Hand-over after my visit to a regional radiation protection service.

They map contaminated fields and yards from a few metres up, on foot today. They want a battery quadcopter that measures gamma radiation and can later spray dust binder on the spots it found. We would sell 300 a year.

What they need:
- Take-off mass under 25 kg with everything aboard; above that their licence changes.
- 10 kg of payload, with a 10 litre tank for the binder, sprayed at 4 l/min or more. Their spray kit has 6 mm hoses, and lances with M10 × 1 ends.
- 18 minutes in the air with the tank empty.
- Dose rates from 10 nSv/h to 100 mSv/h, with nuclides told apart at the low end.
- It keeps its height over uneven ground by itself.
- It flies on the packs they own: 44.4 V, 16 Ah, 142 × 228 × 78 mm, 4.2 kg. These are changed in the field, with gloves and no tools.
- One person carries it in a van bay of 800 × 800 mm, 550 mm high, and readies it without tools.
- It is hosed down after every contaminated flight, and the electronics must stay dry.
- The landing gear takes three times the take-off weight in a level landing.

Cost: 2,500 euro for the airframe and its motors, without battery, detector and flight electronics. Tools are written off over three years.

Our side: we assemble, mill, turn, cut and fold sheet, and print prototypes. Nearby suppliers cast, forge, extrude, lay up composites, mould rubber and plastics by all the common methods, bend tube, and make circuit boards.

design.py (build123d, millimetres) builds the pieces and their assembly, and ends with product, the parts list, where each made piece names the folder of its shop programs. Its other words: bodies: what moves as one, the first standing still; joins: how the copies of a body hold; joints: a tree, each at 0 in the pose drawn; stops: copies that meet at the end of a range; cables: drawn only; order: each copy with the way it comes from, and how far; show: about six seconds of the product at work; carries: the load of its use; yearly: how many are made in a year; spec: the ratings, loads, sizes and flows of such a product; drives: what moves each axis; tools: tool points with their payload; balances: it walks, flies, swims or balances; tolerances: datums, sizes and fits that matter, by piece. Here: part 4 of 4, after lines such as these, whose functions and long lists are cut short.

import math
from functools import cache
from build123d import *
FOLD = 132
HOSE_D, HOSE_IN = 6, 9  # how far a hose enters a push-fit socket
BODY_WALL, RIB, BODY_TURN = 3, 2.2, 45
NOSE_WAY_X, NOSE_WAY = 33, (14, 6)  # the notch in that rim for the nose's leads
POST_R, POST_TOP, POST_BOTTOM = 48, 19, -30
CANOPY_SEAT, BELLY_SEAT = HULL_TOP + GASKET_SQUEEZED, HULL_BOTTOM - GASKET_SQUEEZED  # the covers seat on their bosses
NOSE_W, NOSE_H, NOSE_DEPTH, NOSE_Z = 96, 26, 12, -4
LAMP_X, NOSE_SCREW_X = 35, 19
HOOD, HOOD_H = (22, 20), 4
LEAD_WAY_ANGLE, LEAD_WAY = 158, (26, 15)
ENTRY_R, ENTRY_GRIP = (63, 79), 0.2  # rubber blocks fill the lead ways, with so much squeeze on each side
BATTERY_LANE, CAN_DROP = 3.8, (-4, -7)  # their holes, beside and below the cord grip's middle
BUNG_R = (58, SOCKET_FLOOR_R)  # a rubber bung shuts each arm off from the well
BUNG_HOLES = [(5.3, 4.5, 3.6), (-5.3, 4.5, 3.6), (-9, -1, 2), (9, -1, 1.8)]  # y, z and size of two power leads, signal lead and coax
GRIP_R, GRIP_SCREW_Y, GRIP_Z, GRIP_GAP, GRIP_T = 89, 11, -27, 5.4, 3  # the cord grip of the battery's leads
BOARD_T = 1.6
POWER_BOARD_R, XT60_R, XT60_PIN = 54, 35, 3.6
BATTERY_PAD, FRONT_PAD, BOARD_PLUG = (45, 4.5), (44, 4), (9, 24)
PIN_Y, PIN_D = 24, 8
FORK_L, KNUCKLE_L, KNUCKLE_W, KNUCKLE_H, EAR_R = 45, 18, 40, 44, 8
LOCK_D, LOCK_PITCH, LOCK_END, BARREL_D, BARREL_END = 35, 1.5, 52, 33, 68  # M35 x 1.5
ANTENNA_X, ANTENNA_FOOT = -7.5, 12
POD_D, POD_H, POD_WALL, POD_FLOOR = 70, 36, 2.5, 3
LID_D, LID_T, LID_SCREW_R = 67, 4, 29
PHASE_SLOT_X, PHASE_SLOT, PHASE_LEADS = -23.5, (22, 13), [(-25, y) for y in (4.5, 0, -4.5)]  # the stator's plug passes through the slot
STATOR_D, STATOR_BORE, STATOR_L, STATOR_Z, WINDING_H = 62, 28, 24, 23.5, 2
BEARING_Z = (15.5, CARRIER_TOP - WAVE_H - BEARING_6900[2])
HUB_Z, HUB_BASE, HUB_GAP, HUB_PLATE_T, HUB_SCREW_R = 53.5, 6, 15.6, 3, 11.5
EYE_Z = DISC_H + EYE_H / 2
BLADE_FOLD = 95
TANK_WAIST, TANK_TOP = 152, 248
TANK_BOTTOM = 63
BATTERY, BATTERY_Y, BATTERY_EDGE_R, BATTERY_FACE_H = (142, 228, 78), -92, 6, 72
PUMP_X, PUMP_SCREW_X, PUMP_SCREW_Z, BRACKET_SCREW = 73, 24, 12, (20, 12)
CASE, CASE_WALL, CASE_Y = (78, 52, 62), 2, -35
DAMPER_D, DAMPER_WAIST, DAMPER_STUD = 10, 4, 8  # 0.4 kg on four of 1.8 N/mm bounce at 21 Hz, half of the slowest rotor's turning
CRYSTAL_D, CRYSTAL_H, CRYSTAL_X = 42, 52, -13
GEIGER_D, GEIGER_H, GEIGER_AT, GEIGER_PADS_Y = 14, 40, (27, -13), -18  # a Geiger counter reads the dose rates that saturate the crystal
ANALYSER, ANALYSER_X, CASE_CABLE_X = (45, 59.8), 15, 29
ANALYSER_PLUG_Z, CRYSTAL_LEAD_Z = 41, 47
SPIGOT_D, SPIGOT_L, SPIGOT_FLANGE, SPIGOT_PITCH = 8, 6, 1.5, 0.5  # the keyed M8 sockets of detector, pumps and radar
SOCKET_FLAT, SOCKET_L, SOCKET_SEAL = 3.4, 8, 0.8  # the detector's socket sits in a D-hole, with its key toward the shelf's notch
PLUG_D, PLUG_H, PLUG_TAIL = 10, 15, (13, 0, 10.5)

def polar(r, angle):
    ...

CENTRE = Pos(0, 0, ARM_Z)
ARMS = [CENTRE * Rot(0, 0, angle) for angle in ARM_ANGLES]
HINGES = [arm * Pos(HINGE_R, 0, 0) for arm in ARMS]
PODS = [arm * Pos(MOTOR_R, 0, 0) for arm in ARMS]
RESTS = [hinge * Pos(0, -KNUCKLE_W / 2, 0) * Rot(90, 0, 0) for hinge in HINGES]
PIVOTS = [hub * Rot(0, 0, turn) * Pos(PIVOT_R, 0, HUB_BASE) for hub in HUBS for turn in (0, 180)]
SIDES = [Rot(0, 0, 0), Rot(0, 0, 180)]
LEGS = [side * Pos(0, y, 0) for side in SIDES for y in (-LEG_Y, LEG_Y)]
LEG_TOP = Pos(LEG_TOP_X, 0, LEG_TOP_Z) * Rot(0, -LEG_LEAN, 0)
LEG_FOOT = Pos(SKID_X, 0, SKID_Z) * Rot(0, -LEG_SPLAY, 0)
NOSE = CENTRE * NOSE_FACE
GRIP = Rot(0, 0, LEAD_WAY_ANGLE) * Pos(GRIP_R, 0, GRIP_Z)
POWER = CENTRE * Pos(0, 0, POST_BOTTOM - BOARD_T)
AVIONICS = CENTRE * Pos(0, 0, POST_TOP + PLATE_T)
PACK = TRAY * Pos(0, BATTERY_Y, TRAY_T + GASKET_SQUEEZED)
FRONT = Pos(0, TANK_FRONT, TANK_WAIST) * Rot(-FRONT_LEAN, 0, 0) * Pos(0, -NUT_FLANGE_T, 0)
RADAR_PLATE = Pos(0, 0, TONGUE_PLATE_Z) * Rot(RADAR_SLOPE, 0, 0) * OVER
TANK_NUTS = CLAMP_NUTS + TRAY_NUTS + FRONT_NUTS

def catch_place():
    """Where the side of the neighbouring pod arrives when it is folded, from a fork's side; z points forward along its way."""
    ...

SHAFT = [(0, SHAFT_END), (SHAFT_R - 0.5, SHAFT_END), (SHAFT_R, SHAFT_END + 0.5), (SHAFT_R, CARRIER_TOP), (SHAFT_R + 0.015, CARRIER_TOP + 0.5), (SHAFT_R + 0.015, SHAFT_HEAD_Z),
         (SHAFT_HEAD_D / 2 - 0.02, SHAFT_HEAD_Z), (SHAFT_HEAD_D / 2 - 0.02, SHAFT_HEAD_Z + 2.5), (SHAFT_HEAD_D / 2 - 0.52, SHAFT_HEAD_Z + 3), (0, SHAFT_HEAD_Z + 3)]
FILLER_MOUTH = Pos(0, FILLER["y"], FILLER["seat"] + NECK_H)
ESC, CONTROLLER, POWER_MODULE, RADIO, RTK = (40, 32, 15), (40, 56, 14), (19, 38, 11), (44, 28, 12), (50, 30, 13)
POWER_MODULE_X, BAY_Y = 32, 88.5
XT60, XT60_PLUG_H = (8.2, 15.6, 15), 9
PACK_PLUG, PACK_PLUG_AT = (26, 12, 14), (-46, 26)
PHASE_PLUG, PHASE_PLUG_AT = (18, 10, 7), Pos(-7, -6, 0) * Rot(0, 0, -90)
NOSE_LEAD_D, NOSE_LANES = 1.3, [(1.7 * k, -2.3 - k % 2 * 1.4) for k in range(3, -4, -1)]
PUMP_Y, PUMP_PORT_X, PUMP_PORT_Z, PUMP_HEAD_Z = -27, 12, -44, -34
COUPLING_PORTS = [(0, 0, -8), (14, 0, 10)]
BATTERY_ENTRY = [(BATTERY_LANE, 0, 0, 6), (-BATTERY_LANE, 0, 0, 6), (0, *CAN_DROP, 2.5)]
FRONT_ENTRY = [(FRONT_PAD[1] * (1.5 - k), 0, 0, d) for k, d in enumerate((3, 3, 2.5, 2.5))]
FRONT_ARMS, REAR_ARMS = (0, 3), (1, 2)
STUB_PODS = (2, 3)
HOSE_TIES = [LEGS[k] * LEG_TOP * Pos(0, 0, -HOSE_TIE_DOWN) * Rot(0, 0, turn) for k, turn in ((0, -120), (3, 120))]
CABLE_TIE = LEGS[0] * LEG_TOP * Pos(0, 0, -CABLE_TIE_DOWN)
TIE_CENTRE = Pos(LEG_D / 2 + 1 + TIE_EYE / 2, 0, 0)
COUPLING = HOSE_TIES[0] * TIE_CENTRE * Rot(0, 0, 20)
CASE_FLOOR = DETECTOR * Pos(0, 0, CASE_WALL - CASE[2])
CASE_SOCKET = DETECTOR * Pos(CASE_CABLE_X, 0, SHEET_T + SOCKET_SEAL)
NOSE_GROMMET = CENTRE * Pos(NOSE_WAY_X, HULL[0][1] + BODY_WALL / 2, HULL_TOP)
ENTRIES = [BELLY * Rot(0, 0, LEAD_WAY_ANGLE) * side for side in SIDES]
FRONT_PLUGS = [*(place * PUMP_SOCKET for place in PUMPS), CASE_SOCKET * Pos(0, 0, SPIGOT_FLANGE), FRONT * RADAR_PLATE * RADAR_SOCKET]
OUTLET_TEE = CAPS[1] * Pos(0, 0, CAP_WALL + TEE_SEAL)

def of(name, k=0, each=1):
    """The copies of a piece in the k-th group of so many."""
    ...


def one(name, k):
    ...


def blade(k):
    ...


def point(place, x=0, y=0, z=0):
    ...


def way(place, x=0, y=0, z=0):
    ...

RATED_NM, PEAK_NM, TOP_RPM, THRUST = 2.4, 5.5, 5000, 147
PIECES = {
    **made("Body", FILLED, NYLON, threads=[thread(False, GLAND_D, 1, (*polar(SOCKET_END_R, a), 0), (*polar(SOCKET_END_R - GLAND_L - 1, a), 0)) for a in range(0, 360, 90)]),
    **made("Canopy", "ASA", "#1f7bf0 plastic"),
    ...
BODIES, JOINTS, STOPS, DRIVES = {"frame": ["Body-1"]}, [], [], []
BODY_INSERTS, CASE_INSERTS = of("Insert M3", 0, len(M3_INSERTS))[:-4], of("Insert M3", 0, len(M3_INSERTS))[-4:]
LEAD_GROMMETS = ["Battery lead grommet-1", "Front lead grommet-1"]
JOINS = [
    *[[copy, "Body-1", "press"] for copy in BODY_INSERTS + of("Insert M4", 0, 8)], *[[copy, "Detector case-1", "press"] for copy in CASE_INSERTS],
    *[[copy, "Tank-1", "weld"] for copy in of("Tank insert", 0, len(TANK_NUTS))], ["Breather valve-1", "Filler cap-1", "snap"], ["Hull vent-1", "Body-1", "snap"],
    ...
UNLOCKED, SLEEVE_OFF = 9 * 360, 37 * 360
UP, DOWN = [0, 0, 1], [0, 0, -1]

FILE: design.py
for k, (hinge, pod) in enumerate(zip(HINGES, PODS)):
    n, stub = k + 1, STUB_PODS.index(k) if k in STUB_PODS else None
    BODIES[f"arm {n}"] = [
        *(one(name, k) for name in ("Hinge lug", "Outer tube", "Outer tie", "Pod housing", "Pod lens", "Pod lid", "Speed controller", "Phase plug", "Phase grommet", "Stator carrier", "Stator")), one("Key screw", 2 * k + 1),
        *of("Lug screw", k, 2), *of("Pod screw", k, 4), *of("Lid screw", k, 4), *of("Carrier screw", k, 4), *of("Bearing outer ring", k, 2), *([] if stub is None else [one("Nozzle mount", stub), *of("Mount screw", stub, 2)])]
    BODIES[f"sleeve {n}"] = [one("Lock sleeve", k), one("Drag ring", k)]
    BODIES[f"rotor {n}"] = [
        *(one(name, k) for name in ("Motor bell", "Magnet ring", "Motor shaft", "Wave washer", "Shaft washer", "Shaft screw", "Propeller hub", "Hub plate")),
        *of("Bearing inner ring", k, 2), *of("Hub screw", k, 4), *of("Blade bush", k, 2), *of("Blade spring", k, 2), *of("Blade washer", k, 2), *of("Blade screw", k, 2)]
    JOINS += [[one(a, k), one(b, k), how] for a, b, how in (
        ("Arm socket", "Arm plug", "press"), ("Speed controller", "Phase plug", "press"), ("Root collet", "Root tube", "clamp"),
        ("Root tie", "Root tube", "clamp"), ("Outer tie", "Outer tube", "clamp"), ("Hinge fork", "Root tube", "clamp"), ("Outer tube", "Hinge lug", "glue"),
        ("Phase grommet", "Pod housing", "press"), ("Pod housing", "Outer tube", "clamp"), ("Pod lens", "Pod housing", "glue"), ("Speed controller", "Pod lid", "glue"),
        ("Stator", "Stator carrier", "glue"), ("Magnet ring", "Motor bell", "glue"), ("Motor shaft", "Motor bell", "press"))]
    # The outer rings also take retaining compound; the inner rings are a push fit between wave washer and end washer
    JOINS += [[one("Arm socket", k), "Power board-1", "solder"], *([copy, one("Stator carrier", k), "press"] for copy in of("Bearing outer ring", k, 2)),
              *([copy, one("Motor shaft", k), "press"] for copy in of("Bearing inner ring", k, 2))]
    JOINTS += [
        # Open, the sleeve locks the arm; folded, its pod snaps on the next fork's stud.
        {"name": f"fold {n}", "type": "hinge", "on": "frame", "moves": f"arm {n}", "at": point(hinge, y=PIN_Y), "axis": UP, "range": [0, FOLD],
         "after": {f"lock {n}": UNLOCKED, f"blade {n}a": 90, f"blade {n}b": -90}, "holds_by": [one("Rest stud", (k + 1) % 4), one("Pod housing", k)]},
        {"name": f"lock {n}", "type": "screw", "on": f"arm {n}", "moves": f"sleeve {n}", "at": point(hinge), "axis": way(hinge, x=1), "pitch": LOCK_PITCH, "range": [0, SLEEVE_OFF], "comes_out": True,
         "holds_by": [one("Drag ring", k), one("Hinge lug", k)]},
        {"name": f"rotor {n}", "type": "hinge", "on": f"arm {n}", "moves": f"rotor {n}", "at": point(pod, z=BEARING_Z[1]), "axis": UP},
    ]
    STOPS += [{"joint": f"fold {n}", "at": at, "between": [one("Hinge lug", k), one("Hinge fork", k)]} for at in (0, FOLD)]
    DRIVES += [{"joint": f"rotor {n}", "by": [one("Stator", k), one("Magnet ring", k)], "rated": RATED_NM, "peak": PEAK_NM, "speed": TOP_RPM * 6, "brake": False}]
    for j, letter in zip((2 * k, 2 * k + 1), "ab"):
        BODIES[f"blade {n}{letter}"] = [blade(j)]
        JOINTS += [{"name": f"blade {n}{letter}", "type": "hinge", "on": f"rotor {n}", "moves": f"blade {n}{letter}", "at": point(PIVOTS[j], z=EYE_Z), "axis": UP,
                    "range": [-BLADE_FOLD, BLADE_FOLD], "holds_by": [one("Blade spring", j), blade(j)]}]


def put(copies, side=None, travel=40, **more):
    return {"put": [copies] if isinstance(copies, str) else copies, **({"from": side, "travel": travel} if side else {}), **more}


def pod_steps(k):
    pod, stub = PODS[k], STUB_PODS.index(k) if k in STUB_PODS else None
    lower, upper = ([one("Bearing outer ring", j), one("Bearing inner ring", j)] for j in (2 * k, 2 * k + 1))
    to_slot = way(pod, *(Vector(PHASE_SLOT_X, 0) - PHASE_PLUG_AT.position))
    hanging = {one("Phase plug", k): to_slot}
    return [
        {"group": f"stator {k + 1}", "steps": [put(one("Stator carrier", k)), put(upper, UP), put(one("Stator", k), UP)]},
        {"group": f"bell {k + 1}", "steps": [put(one("Motor bell", k)), put(one("Motor shaft", k), UP, 60), put(one("Magnet ring", k), DOWN)]},
        {"group": f"lid {k + 1}", "steps": [put(one("Pod lid", k)), *([] if stub is None else [put(one("Nozzle mount", stub), DOWN), put(of("Mount screw", stub, 2), DOWN)]), put(one("Speed controller", k), UP)]},
        {"group": f"pod {k + 1}", "steps": [
            # The plug is on the stator's leads: it goes down through the slot ahead of it, and hangs there while the screws go in.
            put(one("Pod housing", k)), put(one("Phase plug", k), path=[to_slot, [0, 0, 40]]),
            put(f"@stator {k + 1}", UP), put(of("Carrier screw", k, 4), DOWN, 60, aside=hanging), put(one("Wave washer", k), UP),
            # A tube backs the upper bearing's inner ring through the empty lower seat; the lower bearing then goes in by both rings, with the shaft's head on the anvil.
            put(f"@bell {k + 1}", UP, 60), put(lower, DOWN, 50, aside=hanging),
            put(one("Shaft washer", k), DOWN, 50, aside=hanging), put(one("Shaft screw", k), DOWN, 60, aside=hanging), put(one("Phase grommet", k), DOWN), put(one("Pod lens", k), way(pod, x=1)), put(f"@lid {k + 1}", DOWN), put(of("Lid screw", k, 4), DOWN)]},
    ]


def arm_steps(k):
    out, back, pin_side, rest_side = (way(ARMS[k], *v) for v in ((1, 0), (-1, 0), (0, 1), (0, -1)))
    front = k in FRONT_ARMS
    antenna = one("Satellite antenna", FRONT_ARMS.index(k)) if front else one("Radio antenna", REAR_ARMS.index(k))
    rest = {"group": f"rest {k + 1}", "steps": [put(one("Arm rest", k)), put(one("Rest stud", k), way(RESTS[k] * catch_place(), x=1))]}
    sleeve = {"group": f"sleeve {k + 1}", "steps": [put(one("Lock sleeve", k)), put(one("Drag ring", k), out)]}
    return [rest, sleeve, {"group": f"arm {k + 1}", "steps": [
        put(one("Hinge fork", k)), put(one("Hinge lug", k), out), put(of("Hinge washer", k, 2), pin_side), put(one("Hinge pin", k), UP, 70), put(one("Pin washer", k), DOWN), put(one("Hinge nut", k), DOWN),
        put(one("Outer tube", k), out, 60), put(one("Lug screw", 2 * k), UP), put(one("Lug screw", 2 * k + 1), DOWN), put(f"@sleeve {k + 1}", out, 360), put(one("Outer tie", k), out, 180),
        put(f"@pod {k + 1}", out, 60), put(one("Root tube", k), back, 60), put(of("Key screw", k, 2), UP), put(of("Pod screw", k, 4), UP), put(of("Fork screw", k, 2), rest_side),
        put(f"@rest {k + 1}", rest_side), put(of("Rest screw", k, 2), rest_side), put(antenna, UP if front else DOWN), put(one("Blanking screw", k), DOWN if front else UP),
        put(one("Root tie", k), back, 150), put(one("Root collar", k), back, 120), put(one("Root collet", k), back, 120)]}]


def propeller_steps(k):
    return [{"group": f"propeller {k + 1}", "steps": [
        put(one("Propeller hub", k)), put(of("Blade bush", k, 2), UP), put(of("Blade spring", k, 2), UP), put([blade(2 * k), blade(2 * k + 1)], UP), put(of("Blade washer", k, 2), UP),
        put(one("Hub plate", k), UP), put(of("Blade screw", k, 2), UP)]}]


def gear_steps(side):
    steps = [put(one("Skid", side))]
    for k, end in ((2 * side, -1), (2 * side + 1, 1)):
        top, foot, (clamp, leg, skid) = LEGS[k] * LEG_TOP, LEGS[k] * LEG_FOOT, of("Locating screw", k, 4)[1:]
        steps += [put(one("Skid tee", k), way(foot, y=end), 190), put(skid, way(foot, x=1)), put(one("Skid sleeve", k), way(foot, y=end), 120),
                  put(one("Leg", k), way(foot, z=1)), put(leg, way(foot, x=1)), put(one("Tank clamp", k), way(top, z=1), 230), put(clamp, way(top, x=1))]
    return [{"group": f"gear {side + 1}", "steps": steps}]


def leg_top_steps(side):
    """A side's two legs go up through the braces' eyes, and then take their clips and seats."""
    top = SIDES[side] * LEG_TOP
    steps = [put(f"@gear {side + 1}", way(top, z=-1), 330), put(of("Clamp screw", side, 4), way(top, x=1))]
    for k in (2 * side, 2 * side + 1):
        clips = {0: ["Leg tie-3", "Leg tie-1", "Hose coupling-1"], 3: ["Leg tie-2"]}.get(k, [])
        steps += [*(put(clip, way(top, z=1), 120) for clip in clips), put(one("Leg seat", k), way(top, z=1), 50), put(one("Locating screw", 4 * k), way(top, x=1))]
    return steps


AHEAD, RAISED, NOSE_OUT, RADAR_DOWN = way(FRONT, y=-1), way(FRONT, z=1), way(NOSE, z=1), way(FRONT * RADAR_PLATE, z=1)
LOWERED, NOSE_IN, RADAR_UP = ([-v for v in vector] for vector in (RAISED, NOSE_OUT, RADAR_DOWN))
ORDER = [
    *(step for k in range(4) for step in pod_steps(k) + arm_steps(k) + propeller_steps(k)), *gear_steps(0), *gear_steps(1),
    {"group": "power board", "steps": [put("Power board-1"), put(of("Arm socket", 0, 4), UP)]},
    {"group": "belly", "steps": [put("Belly cover-1"), put(LEAD_GROMMETS, UP)]},
    {"group": "nose", "steps": [put("Nose panel-1"), put(of("Lamp", 0, 2), NOSE_OUT), put("Camera-1", NOSE_IN)]},
    {"group": "canopy", "steps": [put("Canopy-1"), put("@nose", NOSE_OUT), put(of("Nose screw", 0, 2), path=[way(NOSE, z=-20), [0, 0, -50]])]},
    {"group": "case lid", "steps": [
        put("Detector lid-1"), put("Socket seal-1", RAISED), put("Case socket-1", RAISED), put("Socket nut-1", LOWERED), put("Case gasket-1", LOWERED),
        put(of("Damper", 0, 4), RAISED), put(of("Damper nut", 1, 4), LOWERED)]},
    {"group": "detector", "steps": [
        put("Detector case-1"), put(CASE_INSERTS, RAISED), put("Crystal-1", RAISED, 80), put("Crystal pad-1", RAISED), put("Geiger counter-1", RAISED, 80), put("Analyser board-1", RAISED, 80),
        put("@case lid", RAISED), put(of("Case screw", 0, 4), RAISED)]},
    {"group": "bracket", "steps": [put("Front bracket-1"), put("Radar altimeter-1", RADAR_DOWN), put(of("Radar screw", 0, 2), RADAR_UP, 20)]},
    {"group": "filler", "steps": [put("Filler cap-1"), put("Breather valve-1", UP), put("Filler gasket-1", DOWN)]},
    {"group": "outlet", "steps": [put("Outlet cap-1"), put("Tee seal-1", DOWN), put("Outlet tee-1", DOWN), put("Outlet nut-1", UP), put("Outlet gasket-1", UP)]},
    {"group": "tank", "steps": [
        put("Tank-1"), *(put(one("Tank insert", k), way(place, z=1)) for k, place in enumerate(TANK_NUTS)),
        put("Filler neck-1", UP), put("Outlet neck-1", DOWN), put("@filler", UP), put("@outlet", DOWN),
        put(of("Leg brace", 0, 2), UP, 60), put("Battery tray-1", UP, 60), put(of("Tray screw", 0, 4), UP, 60), put(of("Battery pad", 0, 2), UP, 60), put("@bracket", AHEAD), put(of("Bracket screw", 0, 2), AHEAD, 70),
        *(put([one("Pump motor", k), one("Pump head", k)], AHEAD, 70) for k in range(2)), put(of("Pump screw", 0, 4), AHEAD, 70),
        put("@detector", path=[way(FRONT, z=-DAMPER_STUD - 1), way(FRONT, y=-80)]), put(of("Damper nut", 0, 4), RAISED),
        *(put(of(name, 0, 2), RAISED) for name in ("Keeper sleeve", "Keeper washer", "Keeper screw"))]},
    {"group": "undercarriage", "steps": [put("@tank"), *leg_top_steps(0), *leg_top_steps(1)]},
    put("Body-1"), put(BODY_INSERTS[:8], UP), put(BODY_INSERTS[8:] + of("Insert M4", 0, 8), DOWN), put("Hull vent-1", UP), put("Belly gasket-1", DOWN),
    put("@power board", DOWN), put(of("Board screw", 0, 4), DOWN), put("Lead clamp-1", DOWN), put(of("Grip screw", 0, 2), DOWN),
    *(put(f"@arm {k + 1}", way(arm, x=1), 110) for k, arm in enumerate(ARMS)),
    put(of("Arm spacer", 0, 8), UP, 60), put(of("Arm washer", 0, 8), UP), put(of("Arm bolt", 0, 8), UP, 60), put(of("Arm washer", 1, 8), DOWN), put(of("Arm nut", 0, 8), DOWN),
    *(put(one("Arm bung", k), path=[way(arm, x=-13), [0, 0, 60]]) for k, arm in enumerate(ARMS)), put(of("Arm plug", 0, 4), UP, 60),
    put("@belly", DOWN), put(of("Belly screw", 0, 4), DOWN, 70), put("@undercarriage", DOWN, 100),
    *(put(of("Seat screw", side, 4), path=[[0, 0, -30], way(SIDES[side], x=140)]) for side in range(2)),
    put("Front plug-2", path=[way(FRONT_PLUGS[3], z=SPIGOT_L + 1), [90, 0, 0]]), *(put(copy, way(place, z=1)) for copy, place in zip((*of("Pump plug", 0, 2), "Front plug-1"), FRONT_PLUGS)),
    put("Avionics plate-1", UP), put(of("Plate screw", 0, 4), UP), put(["Flight controller-1", "Power module-1", "Radio-1", "Satellite receiver-1"], UP),
    put("Nose grommet-1", UP), put("Canopy gasket-1", UP), put("@canopy", UP, 80), put(of("Canopy screw", 0, 4), UP),
    put("Battery-1", path=[[0, 0, 4], [0, -350, 0]]), put(of("Battery strap", 0, 2), in_place="tied"), put("Battery plug-1", path=[[0, 0, 12], [0, -100, 0]]),
    *(step for k in range(4) for step in (put(f"@propeller {k + 1}", UP), put(of("Hub screw", k, 4), UP))),
]


def cable(d, finish, *runs):
    """Each run is a body, a place and points in that place; three more numbers in a point give the cable's heading there."""
    stops = [(body, Vector(point(place, *p[:3])), Vector(way(place, *p[3:])) if p[3:] else None) for body, place, points in runs for p in points]
    through = []
    for k, (body, at, heading) in enumerate(stops):
        if heading is None:
            before, after = stops[max(k - 1, 0)][1], stops[min(k + 1, len(stops) - 1)][1]
            heading = sum(((b - a).normalized() for a, b in ((before, at), (at, after)) if (b - a).length), Vector())
        through.append([body, list(at), [round(v, 4) for v in heading.normalized()]])
    return {"d": d, "finish": finish, "through": through}


def twin(d, apart, *runs):
    """A red and a black lead side by side."""
    leads = [cable(d, colour, *runs) for colour in (RED_LEAD, BLACK_LEAD)]
    for lead, side in zip(leads, (1, -1)):
        for stop in lead["through"]:
            stop[1] = [round(v + side * (d / 2 + 0.05) * u, 3) for v, u in zip(stop[1], apart)]
    return leads


def slack(start):
    """Three loose turns in the outer tube, which hold 67 mm; folding takes 42."""
    rate = SLACK_R * 2 * math.pi / SLACK_PITCH
    return [(SLACK_X + k * SLACK_PITCH / 4, *polar(SLACK_R, start + 90 * k), 1, *polar(rate, start + 90 * k + 90)) for k in range(13)]


def arm_cables(k):
    arm, hinge, pod, moving = ARMS[k], HINGES[k], PODS[k], f"arm {k + 1}"
    plug_top, esc_x = POST_BOTTOM + XT60[2] + XT60_PLUG_H, -ESC[0] / 2
    x, y = (1 if k < 2 else -1), (-1 if k in FRONT_ARMS else 1)
    along = lambda r, v, z: (r, v, z, 1, 0, 0)
    across = lambda v, z: [("frame", hinge, [along(-30, LOOM_Y + v, z), along(-2, LOOM_Y + v, z)]), (moving, hinge, [along(2, LOOM_Y + v, z), along(BRAID_END, LOOM_Y + v, z)])]
    beyond = lambda v, z, start, end: [*across(v, z), (moving, hinge, slack(start)), (moving, pod, [along(-50, v, z), along(-34, 0.8 * end[0], end[1]), along(esc_x, *end)])]
    plus, minus, signal, coax = ([along(r, v, z) for r in (BUNG_R[0] - 1, BUNG_R[1] + 1)] for v, z, _ in BUNG_HOLES)
    cables = [cable(3.6, colour, ("frame", arm, [(XT60_R, side * XT60_PIN, plug_top, 0, 0, 1), *bung, along(120, side * 5.6, 3)]),
                    *beyond(0, side * 1.85, 40 + side * 40, (side * 4.5, -3))) for side, colour, bung in ((1, RED_LEAD, plus), (-1, BLACK_LEAD, minus))]
    cables += [cable(2, WHITE_LEAD, ("frame", AVIONICS, [(x * CONTROLLER[0] / 2, y * 20, 7, x, 0, 0), (x * 29, y * 29.5, 0, 0, 0, -1)]),
                     ("frame", arm, [(45, -9, 10), *signal, along(120, -7, -4)]), *beyond(2.2, 0, 40, (-9, -3)))]
    # A stiff braided sleeve, tied to the three leads, takes the chafe at the hinge and pushes them back as the arm opens; folded, it still ends 33 mm inside the tube
    cables += [cable(LOOM_D, BRAID, *across(0, 0))]
    rise = 1 if k in FRONT_ARMS else -1
    top = BODY_WALL / 2 + (RTK if rise > 0 else RADIO)[2]
    unit = [(x * 14, rise * (BAY_Y - 4), top, 0, -rise, 2), (x * 16, rise * 66, 24), (x * 27, rise * 50, 21), (x * 27, rise * 20, 13), (x * 27, rise * -15, 12)]
    foot = KNUCKLE_H / 2 - ANTENNA_FOOT
    cables += [cable(1.8, BLACK_LEAD, ("frame", CENTRE, unit), ("frame", arm, [(45, 9, 9), *coax, along(120, 7, -4)]),
                     ("frame", hinge, [along(-60, -3, -3 * rise), along(ANTENNA_X - 9, 0, 0), (ANTENNA_X, 0, (foot - 1) * rise, 0, 0, rise), (ANTENNA_X, 0, (KNUCKLE_H / 2 + 1) * rise, 0, 0, rise)]))]
    # The phase leads loop round the pod, so that they can be plugged in with the lid lowered
    (px, py, _), z = (PHASE_PLUG_AT * Pos(0, PHASE_PLUG[1] / 2, 0)).position, LID_T + ESC[2] + PHASE_PLUG[2] / 2 - POD_H / 2
    return cables + [cable(3, BLACK_LEAD, (moving, pod, [along(px, py + 13 - r, z), (px + r, py + 13, z, 0, 1, 0), (px, py + 13 + r, z, -1, 0, 0), (u + 6.5, v + 6.5, z, -1, -1, 0),
                                                         (u, v, z + 9, 0, 0, 1), (u, v, STATOR_Z - WINDING_H, 0, 0, 1)])) for r, (u, v) in zip((17, 13, 9), PHASE_LEADS)]


def through_entry(side, hole):
    """The way out through a hole of a grommet in the belly cover."""
    y, inner, outer, _ = hole
    level, run = GRIP_Z - BELLY_SEAT, ENTRY_R[1] - ENTRY_R[0] + 2
    return "frame", ENTRIES[side], [(ENTRY_R[0] - 1, y, level + inner, run, 0, outer - inner), (ENTRY_R[1] + 1, y, level + outer, run, 0, outer - inner)]


def inward(run):
    body, place, points = run
    return body, place, [(*p[:3], *(-v for v in p[3:])) for p in reversed(points)]


def nose_lead(lane, colour, start, x, u, v, z):
    """Through the grommet in the hull's rim, and the canopy's hole at x, to a lamp or the camera."""
    a, b = NOSE_LANES[lane]
    across = [(NOSE_WAY_X + a - 10, -117, 13 + b), (x + 6, -116, 8 + b + u)] if x < NOSE_WAY_X else [(x + u, -117, 9)]
    return cable(NOSE_LEAD_D, colour, *start, ("frame", NOSE_GROMMET, [(a, y, b, 0, -1, 0) for y in (4, -4)]), ("frame", CENTRE, [*across, (x + u, -117, 1 + v)]), ("frame", NOSE, [(x + u, v, -3, 0, 0, 1), (x + u, v, z, 0, 0, 1)]))


def nose_leads():
    camera, lamp = NOSE_DEPTH + HOOD_H - 10.5, NOSE_DEPTH - 9
    module = lambda lane: [("frame", AVIONICS, [(POWER_MODULE_X + 1 + NOSE_LANES[lane][0], -POWER_MODULE[1] / 2, 6, 0, -1, 0)]), ("frame", CENTRE, [(NOSE_WAY_X + NOSE_LANES[lane][0], -68, 24.5)])]
    radio = [("frame", CENTRE, [(12, 4 - BAY_Y, BODY_WALL / 2 + RADIO[2], 1, 0, 1), (24, -BAY_Y - 2, 18)])]
    pairs = [nose_lead(first + k, colour, module(first + k), x, 0.7 - 1.4 * k, 0, z) for first, x, z in ((0, LAMP_X, lamp), (2, 0, camera), (4, -LAMP_X, lamp)) for k, colour in enumerate((RED_LEAD, BLACK_LEAD))]
    return [*pairs, nose_lead(6, WHITE_LEAD, radio, 0, 0, 1.5, camera)]


def front_cable(d, lane, plug, *way_there):
    """From the power board through the left grommet and the tie on the front leg, and round the tank's corner to its plug."""
    u, v = math.copysign(1.6, lane), 1.6 if abs(lane) > 1 else -1.6
    return cable(d, GREY_LEAD, ("frame", POWER * Rot(0, 0, LEAD_WAY_ANGLE + 180), [(FRONT_PAD[0], FRONT_PAD[1] * lane, BOARD_T + d / 2, 1, 0, 0)]), through_entry(1, FRONT_ENTRY[plug]),
                 ("frame", Pos(0, u, v), [(118, -29, 326), (140, -32, 302)]), ("frame", CABLE_TIE * TIE_CENTRE, [(v, u, 5, 0, 0, -1), (v, u, -5, 0, 0, -1)]),
                 ("frame", Pos(v, u, 0), [(148, -66, 222), (142, -89, 166), (129, -113, 148)]), ("frame", FRONT, way_there), ("frame", FRONT_PLUGS[plug], [(*PLUG_TAIL, -1, 0, 0)]))


def battery_lead(side, colour):
    """From the plug, under the cord grip and through the right grommet, to its pad."""
    beside = side * BATTERY_LANE
    return cable(6, colour, ("frame", PACK, [(PACK_PLUG_AT[0] + 5 * side, PACK_PLUG_AT[1] + PACK_PLUG[1] / 2, BATTERY[2] + 8, 0, 1, 0)]), ("frame", WORLD, [(-72 + 4 * side, -22, 302), (-100 + 4 * side, 16, 307)]),
                 ("frame", CENTRE * GRIP, [(23, beside, -19, 0, 0, 1), (5, beside, 0, -1, 0, 0)]), inward(through_entry(0, BATTERY_ENTRY[side < 0])),
                 ("frame", CENTRE * GRIP, [(BATTERY_PAD[0] - GRIP_R, BATTERY_PAD[1] * side, 0, -1, 0, 0)]))


RED_LEAD, BLACK_LEAD, WHITE_LEAD, GREY_LEAD, HOSE = "#c0281e rubber", "black rubber", "white rubber", "#c9cbcd rubber", "#e8eaec plastic"
WORLD, ACROSS, BRAID = Pos(0, 0, 0), (1, 0, 0), "black fabric"
BRAID_END, SLACK_X, SLACK_R, SLACK_PITCH = 110, 128, 9, 60
LOOM_D, LOOM_Y = 8, 5.7  # on the side of the hinge pin
# Supply rails
#   44.4 V: battery with its 250 A fuse, plug (the isolator), two 8 AWG leads, power board; 70 A hovers 25 kg, and full thrust takes 240 A for seconds.
#     Four XT60 sockets (18 A, 60 A peak), two 12 AWG leads in each arm, speed controllers (80 A), a plug and three 14 AWG phase leads each, stators (27 A of 33, 75 A peak).
#     Fused 3 A on the board: the power module. Fused 3 A: the two pumps, switched by the flight controller through the board.
#   12 V, 1 A, from the board's own fused and filtered converter: detector and radar, each on a shielded supply and data cable.
#     These and the pumps' two cables are soldered to the board before it is fitted, and end in keyed M8 plugs at their units: four poles for 12 V, three for the pumps.
#   12 V, 2 A, from the power module: two lamps and the camera, on the nose leads.
#   5 V, 3 A, from the power module: flight controller, and through it radio and satellite receiver.
# Signals
#   Flight controller to each speed controller: a three-core lead in the arm, for throttle, ground and the rotor's speed. To detector, radar and pumps: the board's data lead.
#   Crystal and Geiger counter to the analyser board: a three-core lead each, for 12 V, ground and pulses.
#   Battery to flight controller: a CAN lead from the plug's signal pins, with current, charge left, cell voltages and temperature.
#     A divider on the board gives the pack's voltage a second time, on its data lead. At 25% of charge the aircraft returns, and at 10% it lands.
#   Satellite receiver to the two front antennas, and radio to the two whips: coax in the root tubes. Camera to radio: the video lead.
#   There are no brakes, encoders, fans or stop button: the pilot disarms by radio, and pulls the battery's plug.
# The hull is closed for washing down: canopy and belly cover each press an endless gasket, every lead leaves through rubber, and it breathes
#   through a membrane. Lamps, camera and speed controllers lie outside that room and are potted; both boards are varnished.
# The survey aircraft carries no nozzles: its pumps end at a self-closing socket, and stop on their pressure switches. A spray kit plugs in there;
#   its hoses run in the eyes of the arms' clips, and its lances screw into nozzle mounts, for which every pod's lid is tapped.
CABLES = [
    *(lead for k in range(4) for lead in arm_cables(k)), battery_lead(1, RED_LEAD), battery_lead(-1, BLACK_LEAD),
    cable(2.5, WHITE_LEAD, ("frame", PACK, [(PACK_PLUG_AT[0], PACK_PLUG_AT[1] + PACK_PLUG[1] / 2, BATTERY[2] + 12, 0, 1, 0)]), ("frame", WORLD, [(-69, -24, 307), (-92, 16, 313)]),
          ("frame", CENTRE * GRIP, [(15, 0, -20, 0, 0, 1), (2, 0, -7.5, -1, 0, 0), (-4, 0, -7.4, -1, 0, 0)]), inward(through_entry(0, BATTERY_ENTRY[2])),
          ("frame", AVIONICS, [(-52, 21, -46, 2, -0.8, 2), (-42, 19, -24), (-38, 28, -8), (-34, 27, 4), (-CONTROLLER[0] / 2, 15, 10, 1, 0, 0)])),
    *twin(1.8, ACROSS, ("frame", POWER, [(*BOARD_PLUG, BOARD_T + 6, 0, 0, 1), (14, 30, 30)]), ("frame", AVIONICS, [(36, 36, -8), (37, 36, 1), (POWER_MODULE_X, POWER_MODULE[1] / 2, 7, 0, -1, 0)])),
    cable(2.5, WHITE_LEAD, ("frame", POWER, [(-BOARD_PLUG[0], BOARD_PLUG[1], BOARD_T + 6, 0, 0, 1), (-14, 29, 30)]), ("frame", AVIONICS, [(-34, 32, -10), (-35, 24, 4), (-CONTROLLER[0] / 2, 10, 9, 1, 0, 0)])),
    *twin(1.4, UP, ("frame", AVIONICS, [(POWER_MODULE_X - 6, -POWER_MODULE[1] / 2, 7, 0, -1, 0), (22, -35, 8), (14, -CONTROLLER[1] / 2, 8, 0, 1, 0)])),
    *(lead for side, size in ((-1, RADIO), (1, RTK)) for x, leads in ((-8, lambda *runs: twin(1.4, ACROSS, *runs)), (-3, lambda *runs: [cable(2, WHITE_LEAD, *runs)]))
      for lead in leads(("frame", AVIONICS, [(x, side * CONTROLLER[1] / 2, 7, 0, side, 0), (x, side * 68, 4)]), ("frame", CENTRE, [(x, side * (BAY_Y - 4), BODY_WALL / 2 + size[2], 0, side, -2)]))),
    *nose_leads(),
    front_cable(3, 1.5, 0, (110, 6, -28), (86, 11, -42, -1, 0, -0.2)),
    front_cable(3, 0.5, 1, (108, 3, -22), (70, 5, -33), (0, 6, -38), (-57, 8, -44, -1, 0, 0)),
    front_cable(2.5, -0.5, 2, (118, -12, 2), (106, -32, 20), (78, CASE_Y, 31)),
    front_cable(2.5, -1.5, 3, (113, 9, -30), (92, 11, -48), (70, 4, -56)),
    cable(2.5, GREY_LEAD, ("frame", CASE_SOCKET, [(0, 0, -SOCKET_L, 0, 0, -1)]), ("frame", CASE_FLOOR, [(ANALYSER_X + BOARD_T + 5, 0, ANALYSER_PLUG_Z, -1, 0, 0)])),
    cable(1.6, BLACK_LEAD, ("frame", CASE_FLOOR, [(CRYSTAL_X + CRYSTAL_D / 2 - 1, 0, CRYSTAL_LEAD_Z, 1, 0, 0), (ANALYSER_X, 0, CRYSTAL_LEAD_Z, 1, 0, 0)])),
    cable(1.6, BLACK_LEAD, ("frame", CASE_FLOOR, [(*GEIGER_AT, GEIGER_H, 0, 0, 1), (ANALYSER_X + BOARD_T, GEIGER_PADS_Y, CRYSTAL_LEAD_Z, -1, 0, 0)])),
    *(cable(HOSE_D, HOSE, ("frame", OUTLET_TEE, [(side * (15 - HOSE_IN), 0, 9, side, 0, 0), (side * 15, 0, 9, side, 0, 0)]), ("frame", WORLD, [(side * 56, -90, TANK_BOTTOM - 18)]),
            ("frame", FRONT, [(side * (PUMP_X - PUMP_PORT_X), -16, PUMP_PORT_Z - 30), *((side * (PUMP_X - PUMP_PORT_X), PUMP_Y, PUMP_PORT_Z + z, 0, 0, 1) for z in (0, HOSE_IN))])) for side in (1, -1)),

    *(cable(HOSE_D, HOSE, ("frame", FRONT, [*((side * (PUMP_X + PUMP_PORT_X), PUMP_Y, PUMP_PORT_Z + z, 0, 0, -1) for z in (HOSE_IN, 0)), (side * 103, -6, PUMP_PORT_Z - 24)]),
            ("frame", WORLD, [(side * 126, -109, 116), (side * 142, -99, 165), (side * 134, -80, 225)]), *end)
      for side, end in ((1, [("frame", COUPLING, [(*COUPLING_PORTS[0], 0, 0, 1)])]),
                        (-1, [("frame", HOSE_TIES[1] * TIE_CENTRE, [(0, 0, -12, 0, 0, 1), (0, 0, 6, 0, 0, 1)]), ("frame", WORLD, [(-100, -72, 330), (-62, -92, 317), (0, -104, 308), (70, -104, 312)]), ("frame", COUPLING, [(*COUPLING_PORTS[1], -1, 0, 0)])]))),
]


def all_arms(**moves):
    return {f"{joint} {n}": value for joint, value in moves.items() for n in range(1, 5)}


def blades(angle):
    return {f"blade {n}{letter}": side * angle for n in range(1, 5) for letter, side in (("a", 1), ("b", -1))}


product = {
    "name": "Radiation survey quadcopter",
    "yearly": 300,
    "pieces": PIECES,
    "bodies": BODIES,
    "joins": JOINS,
    "joints": JOINTS,
    "stops": STOPS,
    "drives": DRIVES,
    "tools": [{"on": "Tank-1", "at": [0, 47, TANK_WAIST], "payload_kg": 10}],
    "balances": True,
    "cables": CABLES,
    "order": ORDER,
    "show": [
        {"move": {f"rotor {n}": 1440 if n % 2 else -1440 for n in range(1, 5)}, "seconds": 2.5, "steady": True},
        {"move": {**blades(90), **all_arms(lock=UNLOCKED)}, "seconds": 0.8},
        {"move": all_arms(fold=FOLD), "seconds": 1.2},
        {"move": all_arms(fold=0), "seconds": 1},
        {"move": {**blades(0), **all_arms(lock=0)}, "seconds": 0.7},
    ],
    "carries": [{"on": ["Tank-1"], "newtons": 100}],
    "tolerances": {"Motor shaft": {"features": [{"at": [SHAFT[5][0], 0, HUB_Z], "size": [-0.002, 0.007]}]}},  # the press seat is 10 u6, in the bell's 10 H7
    "spec": {"grams": 14540, "volts": 44.4, "run_hours": 0.3,  # with the tank empty; 0.18 at 25 kg
             "loads": [{"on": "Pod housing-1", "newtons": THRUST, "way": UP, "at": point(PODS[0], z=POD_H / 2)}],  # the four arms are alike
             "flows": [{"of": "water", "bar": 0.02, "in": point(FILLER_MOUTH, z=-4), "out": point(OUTLET_TEE, 13, 0, 9), "bore": 5}]},
}
